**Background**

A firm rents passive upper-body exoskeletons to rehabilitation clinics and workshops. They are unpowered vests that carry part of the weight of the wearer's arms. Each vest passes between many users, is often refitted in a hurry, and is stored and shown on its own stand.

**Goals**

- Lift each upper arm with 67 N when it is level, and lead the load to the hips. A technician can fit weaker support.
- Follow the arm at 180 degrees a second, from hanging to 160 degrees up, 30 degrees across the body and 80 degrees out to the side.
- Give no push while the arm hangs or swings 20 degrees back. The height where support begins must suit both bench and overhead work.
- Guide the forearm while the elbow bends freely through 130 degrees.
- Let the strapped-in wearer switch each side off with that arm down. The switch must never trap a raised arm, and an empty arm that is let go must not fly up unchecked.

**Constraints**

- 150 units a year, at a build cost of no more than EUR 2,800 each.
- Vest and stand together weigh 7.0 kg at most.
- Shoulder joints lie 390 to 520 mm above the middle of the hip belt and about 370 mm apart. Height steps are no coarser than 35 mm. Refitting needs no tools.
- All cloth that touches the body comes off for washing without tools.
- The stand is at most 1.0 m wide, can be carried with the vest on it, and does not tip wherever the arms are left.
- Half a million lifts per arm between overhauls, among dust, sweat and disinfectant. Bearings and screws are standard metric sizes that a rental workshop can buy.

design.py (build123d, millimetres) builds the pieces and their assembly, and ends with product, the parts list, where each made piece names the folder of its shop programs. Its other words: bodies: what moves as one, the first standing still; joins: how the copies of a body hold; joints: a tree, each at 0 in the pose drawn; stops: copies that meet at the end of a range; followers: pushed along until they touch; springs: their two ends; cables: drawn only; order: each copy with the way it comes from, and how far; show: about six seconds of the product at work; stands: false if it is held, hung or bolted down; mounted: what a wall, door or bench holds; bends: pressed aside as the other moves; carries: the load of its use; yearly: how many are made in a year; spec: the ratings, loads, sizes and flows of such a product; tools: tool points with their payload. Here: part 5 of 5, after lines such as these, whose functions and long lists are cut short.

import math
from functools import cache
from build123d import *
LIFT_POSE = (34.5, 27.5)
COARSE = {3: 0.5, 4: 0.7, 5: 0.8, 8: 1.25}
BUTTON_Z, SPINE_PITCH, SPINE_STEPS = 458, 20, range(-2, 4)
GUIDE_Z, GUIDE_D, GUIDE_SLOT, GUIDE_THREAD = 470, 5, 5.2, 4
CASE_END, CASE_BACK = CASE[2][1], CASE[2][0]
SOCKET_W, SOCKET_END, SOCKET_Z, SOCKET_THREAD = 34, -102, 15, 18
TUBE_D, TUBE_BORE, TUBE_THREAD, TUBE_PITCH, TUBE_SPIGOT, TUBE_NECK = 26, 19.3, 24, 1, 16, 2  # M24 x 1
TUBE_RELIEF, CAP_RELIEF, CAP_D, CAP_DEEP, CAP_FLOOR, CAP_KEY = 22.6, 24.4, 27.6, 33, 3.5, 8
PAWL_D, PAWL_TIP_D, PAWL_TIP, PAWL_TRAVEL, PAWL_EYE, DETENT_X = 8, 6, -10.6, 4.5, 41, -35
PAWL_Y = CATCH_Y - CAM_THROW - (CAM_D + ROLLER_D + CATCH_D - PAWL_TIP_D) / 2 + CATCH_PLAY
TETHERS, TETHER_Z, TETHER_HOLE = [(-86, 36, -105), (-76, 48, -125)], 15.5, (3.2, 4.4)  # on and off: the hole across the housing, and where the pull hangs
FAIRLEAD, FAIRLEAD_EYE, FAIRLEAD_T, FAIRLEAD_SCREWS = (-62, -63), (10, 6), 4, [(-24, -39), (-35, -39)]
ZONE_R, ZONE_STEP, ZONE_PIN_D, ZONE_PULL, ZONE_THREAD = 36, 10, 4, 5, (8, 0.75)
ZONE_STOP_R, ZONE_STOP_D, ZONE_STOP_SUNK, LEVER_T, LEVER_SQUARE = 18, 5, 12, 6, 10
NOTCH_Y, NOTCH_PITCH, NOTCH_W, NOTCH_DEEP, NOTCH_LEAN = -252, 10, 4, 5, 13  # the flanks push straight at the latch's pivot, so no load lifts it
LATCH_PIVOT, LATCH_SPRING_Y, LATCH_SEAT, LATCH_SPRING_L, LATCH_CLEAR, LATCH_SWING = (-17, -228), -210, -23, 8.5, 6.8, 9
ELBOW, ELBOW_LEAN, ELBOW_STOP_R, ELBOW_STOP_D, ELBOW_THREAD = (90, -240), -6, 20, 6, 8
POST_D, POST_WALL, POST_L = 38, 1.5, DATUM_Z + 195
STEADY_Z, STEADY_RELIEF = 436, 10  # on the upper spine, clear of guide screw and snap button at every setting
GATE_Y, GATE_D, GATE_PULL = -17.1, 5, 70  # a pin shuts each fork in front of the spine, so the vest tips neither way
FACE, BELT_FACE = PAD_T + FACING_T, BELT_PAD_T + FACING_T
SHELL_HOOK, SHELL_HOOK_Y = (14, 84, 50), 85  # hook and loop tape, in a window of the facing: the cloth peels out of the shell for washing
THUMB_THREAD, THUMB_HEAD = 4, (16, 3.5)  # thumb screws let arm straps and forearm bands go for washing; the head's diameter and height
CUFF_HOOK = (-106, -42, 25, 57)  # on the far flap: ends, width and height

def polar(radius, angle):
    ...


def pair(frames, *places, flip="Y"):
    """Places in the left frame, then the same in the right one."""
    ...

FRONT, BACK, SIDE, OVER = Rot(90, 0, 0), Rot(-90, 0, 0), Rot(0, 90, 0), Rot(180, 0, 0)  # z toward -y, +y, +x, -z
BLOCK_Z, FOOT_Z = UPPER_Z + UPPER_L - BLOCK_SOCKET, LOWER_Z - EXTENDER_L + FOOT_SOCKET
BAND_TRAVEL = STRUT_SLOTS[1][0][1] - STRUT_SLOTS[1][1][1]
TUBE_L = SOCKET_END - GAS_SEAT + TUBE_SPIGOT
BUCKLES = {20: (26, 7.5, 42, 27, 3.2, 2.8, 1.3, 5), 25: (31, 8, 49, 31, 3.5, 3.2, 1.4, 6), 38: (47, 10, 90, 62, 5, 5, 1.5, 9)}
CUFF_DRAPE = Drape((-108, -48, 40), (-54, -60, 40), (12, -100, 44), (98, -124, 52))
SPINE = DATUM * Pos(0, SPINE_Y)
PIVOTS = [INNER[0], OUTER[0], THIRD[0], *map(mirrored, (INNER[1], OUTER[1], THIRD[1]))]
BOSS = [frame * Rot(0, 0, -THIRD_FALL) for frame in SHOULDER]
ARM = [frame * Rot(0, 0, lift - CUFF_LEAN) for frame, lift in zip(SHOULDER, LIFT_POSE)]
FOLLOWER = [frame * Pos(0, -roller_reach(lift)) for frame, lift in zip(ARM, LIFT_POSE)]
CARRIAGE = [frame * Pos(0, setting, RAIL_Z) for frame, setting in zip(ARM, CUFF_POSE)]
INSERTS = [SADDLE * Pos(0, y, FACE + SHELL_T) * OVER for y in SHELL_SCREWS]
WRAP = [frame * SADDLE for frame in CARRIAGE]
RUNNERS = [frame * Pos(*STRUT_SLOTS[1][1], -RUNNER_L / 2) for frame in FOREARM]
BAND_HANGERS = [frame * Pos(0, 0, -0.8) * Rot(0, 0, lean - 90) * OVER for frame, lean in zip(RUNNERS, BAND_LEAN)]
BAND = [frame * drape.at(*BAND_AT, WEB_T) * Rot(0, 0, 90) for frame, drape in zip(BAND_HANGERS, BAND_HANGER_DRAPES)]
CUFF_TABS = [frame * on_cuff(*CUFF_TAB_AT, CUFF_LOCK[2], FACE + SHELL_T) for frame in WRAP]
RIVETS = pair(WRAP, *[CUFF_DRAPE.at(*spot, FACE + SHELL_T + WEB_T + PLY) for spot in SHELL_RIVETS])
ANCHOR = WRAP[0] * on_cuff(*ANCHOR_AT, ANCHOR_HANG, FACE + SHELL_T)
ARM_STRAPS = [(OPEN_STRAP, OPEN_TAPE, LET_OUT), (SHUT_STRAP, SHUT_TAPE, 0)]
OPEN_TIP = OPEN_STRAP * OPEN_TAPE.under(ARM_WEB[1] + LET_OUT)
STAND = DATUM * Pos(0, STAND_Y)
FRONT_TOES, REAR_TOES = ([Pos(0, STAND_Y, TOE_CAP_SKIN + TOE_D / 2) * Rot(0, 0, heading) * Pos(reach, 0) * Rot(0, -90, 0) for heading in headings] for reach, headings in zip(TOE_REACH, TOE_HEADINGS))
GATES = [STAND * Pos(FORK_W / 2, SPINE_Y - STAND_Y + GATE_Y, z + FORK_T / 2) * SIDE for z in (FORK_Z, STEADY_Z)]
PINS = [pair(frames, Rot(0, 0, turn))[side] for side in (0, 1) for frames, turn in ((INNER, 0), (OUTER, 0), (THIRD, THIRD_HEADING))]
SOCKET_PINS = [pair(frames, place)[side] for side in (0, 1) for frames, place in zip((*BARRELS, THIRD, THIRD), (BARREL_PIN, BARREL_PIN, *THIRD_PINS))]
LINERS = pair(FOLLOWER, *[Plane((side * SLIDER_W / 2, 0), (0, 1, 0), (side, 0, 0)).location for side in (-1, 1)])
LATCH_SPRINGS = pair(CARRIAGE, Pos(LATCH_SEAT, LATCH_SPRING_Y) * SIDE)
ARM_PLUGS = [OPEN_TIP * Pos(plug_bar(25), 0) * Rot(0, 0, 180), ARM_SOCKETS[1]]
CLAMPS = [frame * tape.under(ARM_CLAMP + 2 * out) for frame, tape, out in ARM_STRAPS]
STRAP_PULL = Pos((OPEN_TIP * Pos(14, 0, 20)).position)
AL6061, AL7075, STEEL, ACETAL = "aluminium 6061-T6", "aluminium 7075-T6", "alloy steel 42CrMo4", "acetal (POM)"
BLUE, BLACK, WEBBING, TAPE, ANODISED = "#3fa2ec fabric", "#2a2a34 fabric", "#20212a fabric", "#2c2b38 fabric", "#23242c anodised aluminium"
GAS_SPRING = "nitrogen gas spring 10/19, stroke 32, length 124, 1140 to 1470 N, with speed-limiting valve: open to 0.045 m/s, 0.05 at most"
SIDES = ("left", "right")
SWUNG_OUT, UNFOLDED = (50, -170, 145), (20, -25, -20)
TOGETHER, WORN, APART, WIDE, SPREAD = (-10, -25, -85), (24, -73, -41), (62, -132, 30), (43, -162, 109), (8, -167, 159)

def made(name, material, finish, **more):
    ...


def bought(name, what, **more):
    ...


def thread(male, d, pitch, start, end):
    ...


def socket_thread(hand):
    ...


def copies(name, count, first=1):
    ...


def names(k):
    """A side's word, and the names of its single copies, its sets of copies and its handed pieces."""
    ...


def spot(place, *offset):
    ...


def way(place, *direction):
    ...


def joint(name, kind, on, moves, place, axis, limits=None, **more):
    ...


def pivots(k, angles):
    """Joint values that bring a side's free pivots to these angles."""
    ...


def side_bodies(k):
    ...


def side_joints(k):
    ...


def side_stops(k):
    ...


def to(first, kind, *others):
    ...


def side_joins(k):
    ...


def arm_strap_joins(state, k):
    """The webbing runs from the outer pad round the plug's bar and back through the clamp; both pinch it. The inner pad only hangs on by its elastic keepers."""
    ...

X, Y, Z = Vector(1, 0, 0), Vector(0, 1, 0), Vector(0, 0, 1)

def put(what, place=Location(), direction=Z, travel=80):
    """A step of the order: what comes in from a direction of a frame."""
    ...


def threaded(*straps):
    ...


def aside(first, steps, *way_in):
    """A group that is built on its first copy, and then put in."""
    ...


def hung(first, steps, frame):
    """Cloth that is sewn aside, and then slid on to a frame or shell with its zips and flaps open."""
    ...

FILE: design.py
def actuator_steps(k):
    side, one, some, own = names(k)
    arm, down = pair(ARM)[k], Y * (2 * k - 1)
    bearings = [list(rings) for rings in zip(some("Main outer ring", 2), some("Main inner ring", 2))]
    *follower, _ = aside(one("Slider"), [*aside(one("Roller"), [put([one("Needle cup"), one("Needles")], arm)], arm, -down), put(one("Roller pin"), pair(FOLLOWER, flip="Z")[k]),
                                         *[put(liner, place) for liner, place in zip(some("Guide liner", 2), LINERS[2 * k:])]])
    return [
        put(bearings[0], arm, -Z),
        *follower, {"put": [f"@{follower[0]['group']}"], "path": [way(arm, *down * -20), way(arm, *Z * -80)]},  # laid in high, and slid down into the socket
        *aside(one("Main shaft"), [put(one("Cam"), arm), put(one("Cam spacer"), arm)], arm, -Z),
        put(one("Pawl"), arm, -X), put(some("Cover dowel", 2), arm, -Z), put([one("Detent body"), one("Detent ball")], arm),
        *aside(own("cover"), [put(bearings[1], arm), put(one("Lift stop"), arm, -Z)], arm, -Z), put(some("Cover screw", 5), arm, -Z),
        put(one("Spring tube"), arm, down), put([one("Gas spring body"), one("Gas spring rod")], arm, down, 140), put(one("Spring cap"), arm, down),
        put(own("fairlead"), arm), put(some("Fairlead screw", 2), arm), put(some("Tether pull", 2), arm, X), put(own("rail"), arm), put([*some("Rail screw", 2), one("Rail stop")], arm),
        *aside(own("carriage"), [put(insert, place) for insert, place in zip(some("Insert", 2), pair(CARRIAGE, *INSERTS)[2 * k:])], arm, down, 200), put(some("Bracket nut", 2), arm),
        put(one("Latch spring"), arm, -X), put(one("Latch"), arm, Vector(polar(-1, NOTCH_LEAN * (1 - 2 * k)))), put(one("Latch pin"), arm, -Z),
        put(one("Rail tip"), arm, down), put(one("Tip screw"), arm, down),
        *aside(one("Elbow bracket"), [put(one("Elbow dowel"), arm), *aside(one("Forearm strut"), [put(one("Elbow bush"), arm, -Z)], arm), put(one("Elbow screw"), arm)], arm, -Z),
        put(some("Bracket screw", 2), arm, -Z),
    ]


def pivot_steps(k, j):
    """For one free pivot: what goes into its barrel, what goes into the link above it, and what closes it from below."""
    side, one, some, own = names(k)
    here = lambda name: some(name, 3)[j]
    return ([put([here("Upper outer ring"), here("Upper inner ring")]), put([*some("Pivot spacer", 2), one("Top spacer")][j], OVER),
             put([here("Lower outer ring"), here("Lower inner ring")], OVER)],
            [put([*some("Pivot pin", 2), one("Top pin")][j], OVER), put(here("Cross pin"), PINS[3 * k + j], Y)],
            [put(here("Pivot washer"), OVER), put(here("Pivot screw"), OVER), *aside([*some("Barrel cap", 2), one("Barrel plug")][j], [put([*some("Cap ring", 2), one("Plug ring")][j])], OVER)])


def link_steps(k):
    side, one, some, own = names(k)
    arm, hub = pair(ARM)[k], PINS[3 * k + 2]
    barrel, pin, close = zip(*[pivot_steps(k, j) for j in range(3)])
    pinned = [put(name, place) for name, place in zip(some("Socket pin", 4), SOCKET_PINS[4 * k:])]
    steps = [
        put(one("Boss spacer"), arm, -Z),
        *aside(own("third hub"), [put(own("third link"), hub, X), pinned[2], put(one("Shoulder boss"), pair(BOSS)[k], X), pinned[3], put(one("Zone dowel"), arm, -Z),
                                  put([one("Zone bush"), one("Stop pad"), one("Stop buffer")], arm), *pin[2]], arm, -Z, 120),
        put(one("Zone lever"), arm, -Z), put(one("Lever washer"), arm, -Z), put(one("Lever screw"), arm, -Z), put([one("Zone plunger"), one("Zone knob")], arm, -Z),
    ]
    for j, link in ((1, "Outer"), (0, "Inner")):
        fitted = [put((one("Inner collar"), own("outer collar"))[j], OVER), put(one(("Link barrel", "Top barrel")[j]), PIVOTS[3 * k + j], X), pinned[j], *pin[j], *barrel[j + 1]]
        steps += [*aside(one(f"{link} link"), fitted, OVER, Z, 600), *close[j + 1]]
    return steps


def arm_strap_steps(k):
    """The whole strap is sewn and threaded, with its anchor, buckle and tab, before post and rivet fix it to the shell."""
    side, one, some, own = names(k)
    state, place = ("Open", "Shut")[k], ARM_STRAPS[k][0]
    layers = [put(f"{state} inner pad-1", place), put([one("Strap clamp"), one("Clamp lever")], CLAMPS[k]), put([one("Arm plug"), one("Arm socket")], ARM_PLUGS[k]),
              put(f"{state} outer lining-1", place), put(f"{state} outer pad-1", place)]
    straps = threaded(f"{state} webbing-1", ("Strap anchor-1", "Shut anchor-1")[k], own("buckle tab"), one("Strap keeper"), one("Pad keeper"), one("Pull tab"))
    return aside(f"{state} inner lining-1", layers + straps, pair(WRAP)[k], Y * (1 - 2 * k), 400)


def cuff_steps(k):
    side, one, some, own = names(k)
    wrap, band, down = pair(WRAP)[k], pair(BAND)[k], Y * (2 * k - 1)
    sewn = [put(own("sleeve"), wrap, -down, 300), put(own("cuff facing"), wrap, down, 300), {"put": [own("cuff binding")], "in_place": "wound"},
            put(one("Cuff hook"), wrap * CUFF_DRAPE.at(sum(CUFF_HOOK[:2]) / 2, 0)), *threaded(own("cuff strap"), one("Cuff keeper"), own("cuff webbing"), one("Pad loop"))]
    riveted = [put(one("Shell hook"), wrap * CUFF_DRAPE.at(sum(SHELL_HOOK[:2]) / 2, 0), -Z),
               *arm_strap_steps(k), *aside(one("Cuff adjuster"), threaded(own("cuff tab")), pair(CUFF_TABS)[k])]
    for washer, rivet, place in zip(some("Rivet washer", 3), [one("Strap post"), *some("Tab rivet", 2)], RIVETS[3 * k:]):
        riveted += [put(washer, place, Z, 15), put(rivet, place, -Z, 30)]
    riveted.append(put(one("Strap screw"), RIVETS[3 * k], Z, 12))
    return [
        *aside(own("cuff shell"), riveted, wrap, -Z, 300),
        put(some("Shell washer", 2), wrap, -Z, 30), put(some("Shell screw", 2), wrap, -Z, 30),
        *hung(own("cuff pad"), sewn, own("cuff shell")),
        put(one("Band runner"), pair(RUNNERS)[k], Z, 20), put(some("Band washer", 2)[0], pair(BAND_HANGERS)[k]),
        *aside(one("Band pad"), [put(("Band facing-1", "Band tab-1")[k], band, down), {"put": [one("Band binding")], "in_place": "wound"}, *threaded(one("Band hook")),
                                 put(own("band hanger"), band, -Z, 30)], pair(BAND_HANGERS)[k], X, 150),
        put(some("Band washer", 2)[1], pair(BAND_HANGERS)[k]), put(one("Band screw"), pair(BAND_HANGERS)[k]),
        *([] if k else [put("Strap pull-1", OVER, Z, 200)]),
    ]


def shoulder_strap_steps(k):
    side, one, some, own = names(k)
    sewn = [put(own("strap yoke"), FRONT), put(own("strap facing"), FRONT), {"put": [own("strap binding")], "in_place": "wound"},
            *aside(own("strap piping"), [{"put": [one("Chest slider")], "along": own("strap piping")}], FRONT), put(one("Strap socket"), FRONT), *threaded(one("Strap tab"))]
    return [*aside(own("strap pad"), sewn, FRONT), put(one("Strap hanger"), FRONT)]


def both(name):
    return [f"{side.title()} {name}-1" for side in SIDES]


TOES, TOE_CAPS = copies("Front toe", 2) + copies("Rear toe", 2), copies("Toe cap", 4)
TOE_STEPS, TOE_CAP_STEPS = ([put(name, place, -Z) for name, place in zip(pieces, FRONT_TOES + REAR_TOES)] for pieces in (TOES, TOE_CAPS))
ORDER = [
    {"put": ["Spine extender-1"]}, put("Spine foot-1", OVER), put("Foot lever-1", BACK), put("Extender button-1", travel=90), put("Lower spine-1"),
    put("Snap button-1", travel=150), put("Guide nut-1", travel=100), put("Upper spine-1", travel=240), put("Guide screw-1", SIDE),
    *aside("Spine head-1", [step for k in (0, 1) for step in pivot_steps(k, 0)[0]], Location(), Z, 150), put("Head screw-1", BACK), put(copies("Pinch screw", 2), SIDE),
    *[step for k in (0, 1) for step in (*aside(both("housing")[k], [*actuator_steps(k), *link_steps(k), *cuff_steps(k)], Location(), Z, 600), *pivot_steps(k, 0)[2])],
    put("Frame block-1", FRONT, Y, 250), put("Spine bolt-1", BACK, Z, 200),
    put("Lumbar frame-1", FRONT, Z, 200), put(copies("Foot screw", 4), FRONT),
    *hung("Belt pad-1", [put("Belt facing-1", Location(), Z, 200), {"put": ["Belt binding-1"], "in_place": "wound"}, put(both("lumbar welt"), BACK), put(both("pocket zip"), BACK), put(both("lumbar pocket"), BACK),
                          put(copies("Belt adjuster", 2) + copies("Side plug", 2), FRONT),
                          put(["Belt socket-1", "Belt plug-1"], FRONT), *threaded(*both("belt tab"), *both("belt webbing"), *copies("Side webbing", 2))], "Lumbar frame-1"),
    *aside("Back frame-1", [put("Rating label-1", FRONT), put(copies("Hem hook", 2), BACK)], FRONT, Z, 400), put(copies("Frame screw", 4), FRONT),
    *hung("Back mesh-1", [put(copies("Shoulder patch", 2), FRONT), put(copies("Horn pocket", 2), BACK),
                           {"put": ["Panel binding-1"], "in_place": "wound"}, put(copies("Hem flap", 2), BACK), *shoulder_strap_steps(0), *shoulder_strap_steps(1),
                           put(["Chest socket-1", "Chest plug-1"], FRONT), *threaded("Short chest strap-1", "Long chest strap-1", *copies("Chest keeper", 2))], "Back frame-1"),
    *aside("Stand riser-1", [put("Stand steady-1", travel=BLOCK_Z - STEADY_Z), put("Stand cradle-1"), put(copies("Handle leg", 2)), put("Handle grip-1"),
                             *aside("Stand post-1", [*TOE_STEPS, put("Stand base-1", travel=POST_L), *TOE_CAP_STEPS], OVER), put("Stand pin-1", BACK)], BACK, Z, 600),
    *aside("Gate pin-1", [put("Gate ring-1", GATES[0], -Z)], GATES[0], Z, GATE_PULL),
    *aside("Gate pin-2", [put("Gate ring-2", GATES[1], -Z)], GATES[1], Z, GATE_PULL),
]


def tethers(k):
    """One cord, knotted in the pawl's eye. Its upper end goes over the head, turns round the fairlead and draws the pawl out (on); the lower end draws it in (off).
    Both cross the housing to pulls at the front of the upper arm. The other hand reaches them with only its forearm band open: cuffs and arm straps stay shut."""
    eye, (x, y), hand, half = PAWL_TIP + PAWL_TRAVEL - PAWL_EYE, FAIRLEAD, 1 - 2 * k, SOCKET_W / 2
    runs = [[("pawl", eye, PAWL_Y - 4, 0, 90), ("pawl", eye, PAWL_Y + 4, 0, 90), ("pawl", eye - 3, PAWL_Y + 7.4, 0, 180), ("arm", x, y, 0, -90), ("arm", x + 10, y - 11, 2, -5)],
            [("pawl", eye, PAWL_Y - 4, 0, -90), ("arm", eye + 8, CASE_END - 4, 3, -10)]]
    for run, (hole, front, pull) in zip(runs, TETHERS):
        run += [("arm", u, hole, TETHER_Z, 0) for u in (-half - 2, half, front - 8)] + [("arm", front, v, TETHER_Z, -90) for v in (hole - 8, pull - 12)]
    return [{"d": 2, "finish": "black fabric", "through": [[f"{SIDES[k]} {body}", spot(pair(ARM)[k], u, hand * v, w), way(pair(ARM)[k], *polar(1, hand * heading))] for body, u, v, w, heading in run]}
            for run in runs]


def pose(angles, lift, elbow, switch=PAWL_TRAVEL):
    move = {"open strap": min(max(LIFT_POSE[0] - lift, -110), 0)}
    for k, side in enumerate(SIDES):
        move |= {**pivots(k, angles), f"{side} A4": lift - LIFT_POSE[k], f"{side} elbow": elbow, f"{side} band": min(0.75 * elbow, BAND_TRAVEL), f"{side} switch": switch}
    return move


BODIES = {
    "hips": ["Lower spine-1", "Spine extender-1", "Extender button-1", "Spine foot-1", "Foot lever-1", "Snap button-1", "Guide nut-1", "Guide screw-1",
        "Lumbar frame-1", *copies("Foot screw", 4), "Belt pad-1", "Belt facing-1",
        "Belt binding-1", *both("lumbar pocket"), *both("lumbar welt"), *both("pocket zip"), "Left belt tab-1", "Right belt tab-1", *copies("Belt adjuster", 2), "Left belt webbing-1",
        "Right belt webbing-1", "Belt socket-1", "Belt plug-1", *copies("Side webbing", 2), *copies("Side plug", 2)],
    "torso": ["Upper spine-1", "Spine head-1", "Frame block-1", "Spine bolt-1", "Head screw-1", *copies("Pinch screw", 2),
        "Back frame-1", *copies("Frame screw", 4), "Rating label-1", "Back mesh-1", "Panel binding-1",
        *copies("Shoulder patch", 2), *copies("Horn pocket", 2), *copies("Hem flap", 2), *copies("Hem hook", 2), "Left strap pad-1", "Right strap pad-1", "Left strap yoke-1", "Right strap yoke-1",
        "Left strap binding-1", "Right strap binding-1", "Left strap facing-1", "Right strap facing-1", *both("strap piping"), *copies("Strap hanger", 2), *copies("Strap tab", 2),
        *copies("Strap socket", 2), *copies("Chest slider", 2), "Short chest strap-1", "Long chest strap-1", *copies("Chest keeper", 2), "Chest socket-1", "Chest plug-1"],
    "open strap": ["Arm plug-1", "Open outer lining-1", "Open outer pad-1", "Open inner lining-1", "Open inner pad-1", "Open webbing-1", "Strap keeper-1", "Strap clamp-1", "Pull tab-1",
        "Pad keeper-1", "Clamp lever-1", "Strap pull-1"],
    "right cuff": ["Arm plug-2", "Shut anchor-1", "Shut outer lining-1", "Shut outer pad-1", "Shut inner lining-1", "Shut inner pad-1", "Shut webbing-1", "Strap keeper-2", "Strap clamp-2",
        "Pull tab-2", "Pad keeper-2", "Clamp lever-2"],
    "left cuff": ["Strap anchor-1"],
    "left band": ["Band facing-1"],
    "right band": ["Band tab-1"],
    "gate": ["Gate pin-1", "Gate ring-1"],
    "lower gate": ["Gate pin-2", "Gate ring-2"],
    "stand": ["Stand base-1", *TOES, *TOE_CAPS, "Stand post-1", "Stand riser-1", "Stand pin-1", "Stand cradle-1", "Stand steady-1", *copies("Handle leg", 2), "Handle grip-1"],
}
for bodies in map(side_bodies, (0, 1)):
    for body, members in bodies.items():
        BODIES[body] = BODIES.get(body, []) + members

product = {
    "name": "Passive arm-support exoskeleton vest",
    "yearly": 150,
    "pieces": dict([
        made("Lower spine", AL6061, ANODISED),
        made("Spine foot", AL6061, ANODISED),
        bought("Foot lever", "clamping lever M5 x 40, handle 45 long, plastic with a steel stud", material="glass-filled pa6 on a steel stud", finish="black plastic", grams=18,
               threads=thread(True, 5, COARSE[5], 0, -40)),
        bought("Snap button", "tube snap button 8 mm, single, for 25 mm tube", material="spring steel", finish="zinc steel", grams=7.1, flexible=True),
        made("Spine extender", AL6061, ANODISED),
        bought("Extender button", "tube snap button 8 mm, single, for 22 mm tube", material="spring steel", finish="zinc steel", grams=7.5, flexible=True),
        made("Guide nut", AL7075, "aluminium"),
        bought("Guide screw", "shoulder screw 5 x 4, M4, 12.9", material="alloy steel 12.9", finish="blackened steel", grams=3.1, threads=thread(True, GUIDE_THREAD, 0.7, -2, -8)),
        made("Lumbar frame", AL6061, ANODISED),
        bought("Foot screw", "ISO7380 M5x10"),
        made("Belt pad", "foam", BLACK),
        made("Belt facing", "fabric", BLUE),
        bought("Belt binding", "nylon binding tape 19 mm, by the metre", material="fabric", finish=TAPE),
        made("Left lumbar pocket", "fabric", BLUE),
        made("Right lumbar pocket", "fabric", BLUE),
        made("Left lumbar welt", "fabric", TAPE),
        made("Right lumbar welt", "fabric", TAPE),
        bought("Left pocket zip", "coil zip no. 5, closed end, 120 long", material="fabric", finish=TAPE),
        bought("Right pocket zip", "coil zip no. 5, closed end, 120 long", material="fabric", finish=TAPE),
        made("Left belt tab", "fabric", WEBBING),
        made("Right belt tab", "fabric", WEBBING),
        bought("Belt adjuster", "ladder-lock strap adjuster 38 mm, acetal, black", material="pom", finish="black plastic", grams=7),
        made("Left belt webbing", "fabric", WEBBING),
        made("Right belt webbing", "fabric", WEBBING),
        bought("Belt socket", "side-squeeze buckle for 38 mm webbing, black acetal", material="pom", finish="black plastic", grams=11),
        bought("Belt plug", "side-squeeze buckle for 38 mm webbing, black acetal", material="pom", finish="black plastic", grams=9),
        made("Side webbing", "fabric", WEBBING),
        bought("Side plug", "side-squeeze buckle for 20 mm webbing, black acetal", material="pom", finish="black plastic", grams=1.9),
        made("Upper spine", AL6061, ANODISED),
        made("Spine head", AL6061, ANODISED),
        made("Frame block", AL6061, ANODISED),
        bought("Spine bolt", "ISO4762 M5x40"),
        bought("Head screw", "ISO4762 M5x10"),
        bought("Pinch screw", "ISO4762 M4x25"),
        made("Back frame", AL6061, ANODISED),
        bought("Frame screw", "ISO7380 M5x10", finish="chrome"),
        made("Rating label", "PET", "#b9b9c6 plastic"),
        bought("Back mesh", "open-weave polyester mesh, by the metre", material="fabric", finish=BLACK),
        bought("Panel binding", "nylon binding tape 19 mm, by the metre", material="fabric", finish=BLUE),
        made("Shoulder patch", "fabric", BLACK),
        made("Horn pocket", "fabric", BLACK),
        made("Hem flap", "fabric", BLACK),
        bought("Hem hook", "self-adhesive hook tape 25 mm, by the metre", material="fabric", finish=WEBBING),
        made("Left strap pad", "foam", BLACK),
        made("Right strap pad", "foam", BLACK),
        made("Left strap yoke", "fabric", BLUE),
        made("Right strap yoke", "fabric", BLUE),
        bought("Left strap binding", "nylon binding tape 19 mm, by the metre", material="fabric", finish=TAPE),
        bought("Right strap binding", "nylon binding tape 19 mm, by the metre", material="fabric", finish=TAPE),
        made("Left strap facing", "fabric", BLUE),
        made("Right strap facing", "fabric", BLUE),
        bought("Left strap piping", "corded sternum-strap piping, bead 4.4 mm, by the metre", material="fabric", finish=WEBBING),
        bought("Right strap piping", "corded sternum-strap piping, bead 4.4 mm, by the metre", material="fabric", finish=WEBBING),
        made("Strap hanger", "fabric", TAPE),
        made("Strap tab", "fabric", WEBBING),
        bought("Strap socket", "side-squeeze buckle for 20 mm webbing, black acetal", material="pom", finish="black plastic", grams=2.1),
        bought("Chest slider", "sternum strap slider clip 20 mm, acetal, black", material="pom", finish="black plastic", grams=2.5),
        made("Short chest strap", "fabric", WEBBING),
        made("Long chest strap", "fabric", WEBBING),
        made("Chest keeper", "fabric", WEBBING),
        bought("Chest socket", "side-squeeze buckle for 20 mm webbing, black acetal", material="pom", finish="black plastic", grams=2.1),
        bought("Chest plug", "side-squeeze buckle for 20 mm webbing, black acetal", material="pom", finish="black plastic", grams=1.9),
        made("Inner link", AL6061, ANODISED),
        made("Outer link", AL6061, ANODISED),
        made("Link barrel", AL6061, ANODISED),
        made("Top barrel", AL6061, ANODISED),
        made("Inner collar", AL6061, ANODISED),
        made("Left outer collar", AL6061, ANODISED),
        made("Right outer collar", AL6061, ANODISED),
        made("Left third hub", AL6061, ANODISED),
        made("Right third hub", AL6061, ANODISED),
        made("Left third link", AL6061, ANODISED),
        made("Right third link", AL6061, ANODISED),
        made("Shoulder boss", AL6061, ANODISED),
        made("Pivot pin", STEEL, "blackened steel"),
        made("Top pin", STEEL, "blackened steel"),
        bought("Cross pin", "slotted spring pin ISO 8752, 3 x 24", material="spring steel", finish="oiled spring steel", grams=0.79, flexible=True),
        bought("Socket pin", "slotted spring pin ISO 8752, 3 x 24", material="spring steel", finish="oiled spring steel", grams=0.79, flexible=True),
        bought("Upper inner ring", "BEARING 6901"),
        bought("Upper outer ring", "BEARING 6901"),
        bought("Lower inner ring", "BEARING 6901"),
        bought("Lower outer ring", "BEARING 6901"),
        made("Pivot spacer", AL7075, "aluminium"),
        made("Top spacer", AL7075, "aluminium"),

        bought("Pivot washer", "large or penny washer ISO7093 M5, 15 x 1, zinc steel", material="mild steel", finish="zinc steel", grams=1.21),
        bought("Pivot screw", "ISO7380 M5x10"),
        made("Barrel cap", ACETAL, "black plastic"),
        bought("Cap ring", "ORING 31.5x1.5"),
        bought("Plug ring", "ORING 19.5x1.5"),
        made("Barrel plug", ACETAL, "black plastic"),
        made("Stop pad", "rubber", "black rubber"),
        made("Stop buffer", "rubber", "black rubber"),
        bought("Zone bush", "wrapped composite bush 15 x 17 x 20", material="mild steel strip with sintered bronze and PTFE lining", finish="tin-plated steel", grams=7.5),
        bought("Zone dowel", "hardened dowel pin 5 m6 x 16, steel, ISO 8734", material="hardened steel, 60 HRC", finish="ground steel", grams=2.47),
        made("Main shaft", STEEL, "blackened steel"),
        made("Cam", "wear steel 450 HB", "bright steel"),
        made("Cam spacer", AL7075, "aluminium"),
        made("Boss spacer", "brass C360", "brass"),
        bought("Main inner ring", "BEARING 6902"),
        bought("Main outer ring", "BEARING 6902"),
        made("Zone lever", AL7075, ANODISED),
        bought("Lever washer", "large or penny washer ISO7093 M5, 15 x 1, zinc steel", material="mild steel", finish="zinc steel", grams=1.21),
        bought("Lever screw", "ISO7380 M5x10"),
        bought("Zone plunger", "mini index plunger M8x0.75, pin 4, travel 5", material="zinc steel", finish="zinc steel", grams=5, threads=thread(True, *ZONE_THREAD, 0, 0.3 - LEVER_T)),
        bought("Zone knob", "mini index plunger M8x0.75, pin 4, travel 5", material="steel pin, blackened, with a pa6 knob", finish="black", grams=5),
        made("Left housing", AL7075, ANODISED, threads=socket_thread(1)),
        made("Right housing", AL7075, ANODISED, threads=socket_thread(-1)),
        made("Left cover", AL7075, ANODISED),
        made("Right cover", AL7075, ANODISED),
        bought("Lift stop", "hardened dowel pin 10 m6 x 16, steel, ISO 8734", material="hardened steel, 60 HRC", finish="ground steel", grams=9.8),
        bought("Cover screw", "ISO7380 M3x10"),
        bought("Cover dowel", "ISO2338 3x16"),
        made("Guide liner", ACETAL, "white plastic"),
        made("Spring tube", AL7075, ANODISED, threads=thread(True, TUBE_THREAD, TUBE_PITCH, 0, CAP_DEEP + 0.5) + thread(True, TUBE_THREAD, TUBE_PITCH, TUBE_L, TUBE_L - TUBE_SPIGOT + TUBE_NECK)),
        made("Spring cap", AL7075, ANODISED, threads=thread(False, TUBE_THREAD, TUBE_PITCH, CAP_DEEP, 2)),
        bought("Gas spring body", GAS_SPRING, material="steel", finish="blackened steel", grams=103),
        bought("Gas spring rod", GAS_SPRING, material="steel", finish="chrome", grams=34),
        made("Slider", AL7075, "aluminium"),
        bought("Roller pin", "hardened dowel pin 8 h6 x 18, steel, ISO 8734", material="hardened steel, 60 HRC", finish="ground steel", grams=7.1),
        bought("Needles", "drawn cup needle bearing HK0810, 8 x 12 x 10", material="bearing steel 100Cr6 needles in a steel cage", finish="bright steel", grams=1.35),
        bought("Needle cup", "drawn cup needle bearing HK0810, 8 x 12 x 10", material="case-hardened sheet steel", finish="bright steel", grams=1.65),
        made("Roller", "bearing steel 100Cr6", "ground steel"),
        made("Pawl", STEEL, "blackened steel"),
        bought("Detent body", "ball plunger M4 x 9, slot, steel, 4 to 9 N", material="mild steel", finish="blackened steel", grams=0.67, threads=thread(True, 4, 0.7, 0, -9)),
        bought("Detent ball", "ball plunger M4 x 9, slot, steel, 4 to 9 N", material="hardened steel", finish="hardened steel", grams=0.064),
        bought("Tether pull", "cord pull for 2 mm cord", material="pom", finish="black plastic", grams=0.5),
        made("Left fairlead", "PA12", "black plastic"),
        made("Right fairlead", "PA12", "black plastic"),
        bought("Fairlead screw", "ISO7380 M3x10"),
        made("Left rail", AL7075, "#8f8b8c anodised aluminium"),
        made("Right rail", AL7075, "#8f8b8c anodised aluminium"),
        bought("Rail screw", "ISO7380 M5x16"),
        bought("Rail stop", "ISO4762 M3x8"),
        made("Rail tip", "PA12", "black plastic"),
        bought("Tip screw", "ISO7380 M3x12"),
        made("Left carriage", "PA12", "black plastic"),
        made("Right carriage", "PA12", "black plastic"),
        bought("Insert", "INSERT M4x6"),
        made("Latch", STEEL, "blackened steel"),
        bought("Latch pin", "ISO2338 3x16"),
        made("Latch spring", "stainless steel 304", "stainless steel"),
        made("Left cuff shell", "PC", "black plastic"),
        made("Right cuff shell", "PC", "black plastic"),
        bought("Shell hook", "thin hook-and-loop tape 50 mm, adhesive hook and sew-on loop, by the metre", material="fabric", finish=WEBBING),
        bought("Pad loop", "thin hook-and-loop tape 50 mm, adhesive hook and sew-on loop, by the metre", material="fabric", finish=WEBBING),
        bought("Shell washer", "large or penny washer ISO7093 M4, 12 x 1, zinc steel", material="mild steel", finish="zinc steel", grams=0.77),
        bought("Shell screw", "ISO7380 M4x10"),
        made("Left sleeve", "foam", BLACK),
        made("Right sleeve", "foam", BLACK),
        made("Left cuff pad", "foam", BLACK),
        made("Right cuff pad", "foam", BLACK),
        made("Left cuff facing", "fabric", BLUE),
        made("Right cuff facing", "fabric", BLUE),
        bought("Left cuff binding", "nylon binding tape 19 mm, by the metre", material="fabric", finish=TAPE),
        bought("Right cuff binding", "nylon binding tape 19 mm, by the metre", material="fabric", finish=TAPE),
        made("Left cuff webbing", "fabric", WEBBING),
        made("Right cuff webbing", "fabric", WEBBING),
        made("Left cuff strap", "fabric", WEBBING),
        made("Right cuff strap", "fabric", WEBBING),
        made("Cuff keeper", "fabric", WEBBING),
        bought("Cuff hook", "sew-on hook tape 25 mm, by the metre", material="fabric", finish=WEBBING),
        made("Left cuff tab", "fabric", WEBBING),
        made("Right cuff tab", "fabric", WEBBING),
        bought("Cuff adjuster", "ladder-lock strap adjuster 25 mm, acetal, black", material="pom", finish="black plastic", grams=4),
        made("Left buckle tab", "fabric", WEBBING),
        made("Right buckle tab", "fabric", WEBBING),
        bought("Arm socket", "side-squeeze buckle for 25 mm webbing, black acetal", material="pom", finish="black plastic", grams=3.2),
        bought("Arm plug", "side-squeeze buckle for 25 mm webbing, black acetal", material="pom", finish="black plastic", grams=2.8),
        made("Strap anchor", "fabric", WEBBING),
        made("Shut anchor", "fabric", WEBBING),
        made("Strap post", "free-cutting steel 11SMnPb30", "blackened steel"),
        bought("Strap screw", "knurled thumb screw M4 x 8, flat head 16 x 3.5, stainless steel", material="stainless steel", finish="stainless steel", grams=6.3,
               threads=thread(True, THUMB_THREAD, COARSE[THUMB_THREAD], 0, -8)),
        bought("Tab rivet", "semi-tubular rivet 5 x 10, oval head, steel, grips 7.0", material="zinc steel", finish="zinc steel", grams=1.7, set=True),
        bought("Rivet washer", "large or penny washer M5, 15 x 1.6, black zinc steel", material="mild steel", finish="blackened steel", grams=1.94),
        made("Shut outer lining", "fabric", BLACK),
        made("Shut outer pad", "foam", BLUE),
        made("Shut inner lining", "fabric", BLACK),
        made("Shut inner pad", "foam", BLUE),
        made("Open outer lining", "fabric", BLACK),
        made("Open outer pad", "foam", BLUE),
        made("Open inner lining", "fabric", BLACK),
        made("Open inner pad", "foam", BLUE),
        made("Shut webbing", "fabric", WEBBING),
        made("Open webbing", "fabric", WEBBING),
        made("Strap keeper", "fabric", WEBBING),
        made("Pad keeper", "fabric", WEBBING),
        bought("Strap clamp", "cam buckle clip for 25 mm webbing, acetal, black", material="pom", finish="black plastic", grams=1.5),
        bought("Clamp lever", "cam buckle clip for 25 mm webbing, acetal, black", material="pom", finish="black plastic", grams=1.9),
        made("Pull tab", "fabric", BLUE),
        bought("Strap pull", "cord pull for 2 mm cord", material="pom", finish="black plastic", grams=0.5),
        made("Elbow bracket", AL6061, ANODISED),
        bought("Bracket screw", "ISO7380 M5x20"),
        bought("Bracket nut", "ISO7040 M5"),
        bought("Elbow screw", "shoulder screw 10 x 10, M8, ISO 7379, 12.9", material="alloy steel 12.9", finish="blackened steel", grams=20.4, threads=thread(True, ELBOW_THREAD, 1.25, -2.8, -13)),
        bought("Elbow dowel", "hardened dowel pin 6 m6 x 20, steel, ISO 8734", material="hardened steel, 60 HRC", finish="ground steel", grams=4.44),
        made("Forearm strut", AL7075, ANODISED),
        bought("Elbow bush", "flanged plain bush 10 x 12 x 7, flange 18, plastic", material="filled pa6 with solid lubricant", finish="dark grey plastic", grams=0.56),
        made("Left band hanger", "fabric", WEBBING),
        made("Right band hanger", "fabric", WEBBING),
        made("Band runner", "free-cutting steel 11SMnPb30", "blackened steel"),
        bought("Band washer", "ISO7089 M4"),
        bought("Band screw", "knurled thumb screw M4 x 8, flat head 16 x 3.5, stainless steel", material="stainless steel", finish="stainless steel", grams=6.3,
               threads=thread(True, THUMB_THREAD, COARSE[THUMB_THREAD], 0, -8)),
        made("Band pad", "foam", WEBBING),
        bought("Band binding", "nylon binding tape 19 mm, by the metre", material="fabric", finish=TAPE),
        made("Band facing", "fabric", BLUE),
        made("Band tab", "fabric", BLUE),
        bought("Band hook", "sew-on hook tape 38 mm, by the metre", material="fabric", finish=WEBBING),
        made("Stand base", AL6061, "#2468b4 paint"),
        made("Front toe", AL6061, "#2468b4 paint"),
        made("Rear toe", AL6061, "#2468b4 paint"),
        bought("Toe cap", "tube end plug or cap, cap over tube dia. 20", material="polyethylene", finish="black plastic", grams=3),
        made("Stand post", AL6061, "#2468b4 paint"),
        made("Stand riser", AL6061, ANODISED),
        bought("Stand pin", "slotted spring pin ISO 8752, 5 x 40", material="spring steel", finish="oiled spring steel", grams=3.8, flexible=True),
        made("Stand cradle", AL6061, ANODISED),
        made("Gate pin", AL7075, ANODISED),
        bought("Gate ring", "ORING 3.5x1"),
        made("Stand steady", AL6061, ANODISED),
        made("Handle leg", AL6061, ANODISED),
        made("Handle grip", AL6061, ANODISED),
    ]),
    "bodies": BODIES,
    "joins": [  # screws in metal, but for the thumb screws and the foot's lever, are set with medium thread locker; the shell screws, beside polycarbonate, have a nylon patch and take 0.8 N m: 10 MPa under their washers
        *side_joins(0), *side_joins(1), *arm_strap_joins("Open", 1), *arm_strap_joins("Shut", 2),
        *to("Belt pad-1", "sew", "Belt facing-1", "Belt binding-1"),
        *to("Back mesh-1", "sew", "Panel binding-1"), *to("Back frame-1", "glue", "Rating label-1"),
        *to("Short chest strap-1", "sew", "Chest slider-1", "Chest socket-1"), *to("Long chest strap-1", "sew", "Chest slider-2"),
        *to("Long chest strap-1", "tie", "Chest plug-1", *copies("Chest keeper", 2)),
        *to("Band facing-1", "sew", "Band pad-1", "Band hook-1"), *to("Band pad-2", "sew", "Band tab-1", "Band hook-2"),
        *to("Upper spine-1", "clamp", "Spine head-1", "Frame block-1"), *to("Spine extender-1", "clamp", "Spine foot-1"), *to("Lower spine-1", "glue", "Guide nut-1"),
        *to("Gate pin-1", "press", "Gate ring-1"), *to("Gate pin-2", "press", "Gate ring-2"),
        *to("Stand pin-1", "press", "Stand post-1", "Stand riser-1"), *to("Stand post-1", "weld", "Stand base-1", *TOES),  # the stand's welds are TIG
        *to("Stand base-1", "weld", *TOES), *[[cap, toe, "press"] for cap, toe in zip(TOE_CAPS, TOES)],
        *to("Stand riser-1", "weld", "Stand cradle-1", "Stand steady-1"), *to("Stand cradle-1", "weld", *copies("Handle leg", 2)), *to("Handle grip-1", "weld", *copies("Handle leg", 2)),
    ],
    "joints": [
        joint("spine", "slide", "hips", "torso", SPINE * Pos(0, 0, BUTTON_Z), (0, 0, -1), [SPINE_STEPS[end] * SPINE_PITCH for end in (0, -1)], after=pivots(0, UNFOLDED) | pivots(1, UNFOLDED),
              holds_by=["Snap button-1", "Upper spine-1"]),
        joint("gate", "slide", "hips", "gate", GATES[0], (0, 0, 1), (0, GATE_PULL), loose=True),
        joint("lower gate", "slide", "hips", "lower gate", GATES[1], (0, 0, 1), (0, GATE_PULL), loose=True),
        joint("stand", "slide", "hips", "stand", STAND * Pos(0, 0, STEADY_Z), (0, 1, 0), (0, 900), loose=True, after={"gate": GATE_PULL, "lower gate": GATE_PULL}),
        *side_joints(0), *side_joints(1),
        {**joint("open strap", "hinge", "left cuff", "open strap", ANCHOR * Pos(18, 0), (0, 1, 0), (-110, 0), flexes="Strap anchor-1",
                 after={**pivots(0, UNFOLDED), "left switch": PAWL_TRAVEL, "left A4": 110}, holds_by="hand"), "axis": way(ARM[0])},
    ],
    "bends": [["Snap button-1", "Upper spine-1"]],
    "stops": [*side_stops(0), *side_stops(1), *[{"joint": "spine", "at": SPINE_STEPS[end] * SPINE_PITCH, "between": ["Upper spine-1", "Guide screw-1"]} for end in (0, -1)]],
    "followers": [entry for k, side in enumerate(SIDES, 1) for entry in ({"joint": f"{side} follower", "between": [f"Roller-{k}", f"Cam-{k}"], "toward": 1},
                                                                         {"joint": f"{side} detent", "between": [f"Detent ball-{k}", f"Pawl-{k}"], "toward": -1})],
    "springs": [{"copy": f"Latch spring-{k + 1}", "from": [f"{side} latch", spot(LATCH_SPRINGS[k])], "to": [f"{side} cuff", spot(LATCH_SPRINGS[k], 0, 0, LATCH_SPRING_L)]} for k, side in enumerate(SIDES)],
    # No supply, motor or sensor: the only cords are the two switch tethers and the pull of the open strap.
    "cables": [
        *tethers(0), *tethers(1),
        {"d": 2, "finish": "black fabric", "through": [["open strap", spot(OPEN_TIP, -6, 0, 0.7 * BUCKLES[25][1]), way(OPEN_TIP, 1, 0, 1)], ["open strap", spot(STRAP_PULL, 0, 0, -6), [0, 0, -1]]]},
    ],
    "order": ORDER,
    "show": [
        {"move": pivots(0, SWUNG_OUT) | pivots(1, SWUNG_OUT), "seconds": 0.5},
        {"move": pivots(0, UNFOLDED) | pivots(1, UNFOLDED), "seconds": 0.8},
        {"move": pose(UNFOLDED, -35, 0, 0), "seconds": 0.6},
        {"move": pose(UNFOLDED, 10, 20), "seconds": 0.4},
        {"move": pose(UNFOLDED, 35, 40), "seconds": 0.3},
        {"move": pose(WORN, 65, 70), "seconds": 0.5},
        {"move": pose(WORN, 165, 25), "seconds": 0.9},
        {"move": pose(TOGETHER, 120, 60), "seconds": 0.6},
        {"move": pose(WORN, 110, 70), "seconds": 0.4},
        {"move": pose(APART, 100, 70), "seconds": 0.5},
        {"move": pose(WIDE, 60, 70), "seconds": 0.6},
        {"move": pose(SPREAD, 55, 0), "seconds": 0.5},
    ],
    "tools": [{"on": f"{side.title()} cuff shell-1", "at": spot(pair(WRAP, CUFF_DRAPE.at(40, 50, FACE))[k]), "payload_kg": 6.8} for k, side in enumerate(SIDES)],
    "carries": [{"on": [shell], "newtons": 67} for shell in both("cuff shell")],
    "stands": False,
    "mounted": ["Lumbar frame-1"],  # not bolted down: in use the wearer's hips hold it, on display the stand
    "spec": {"grams": 5500 + 1500},
}
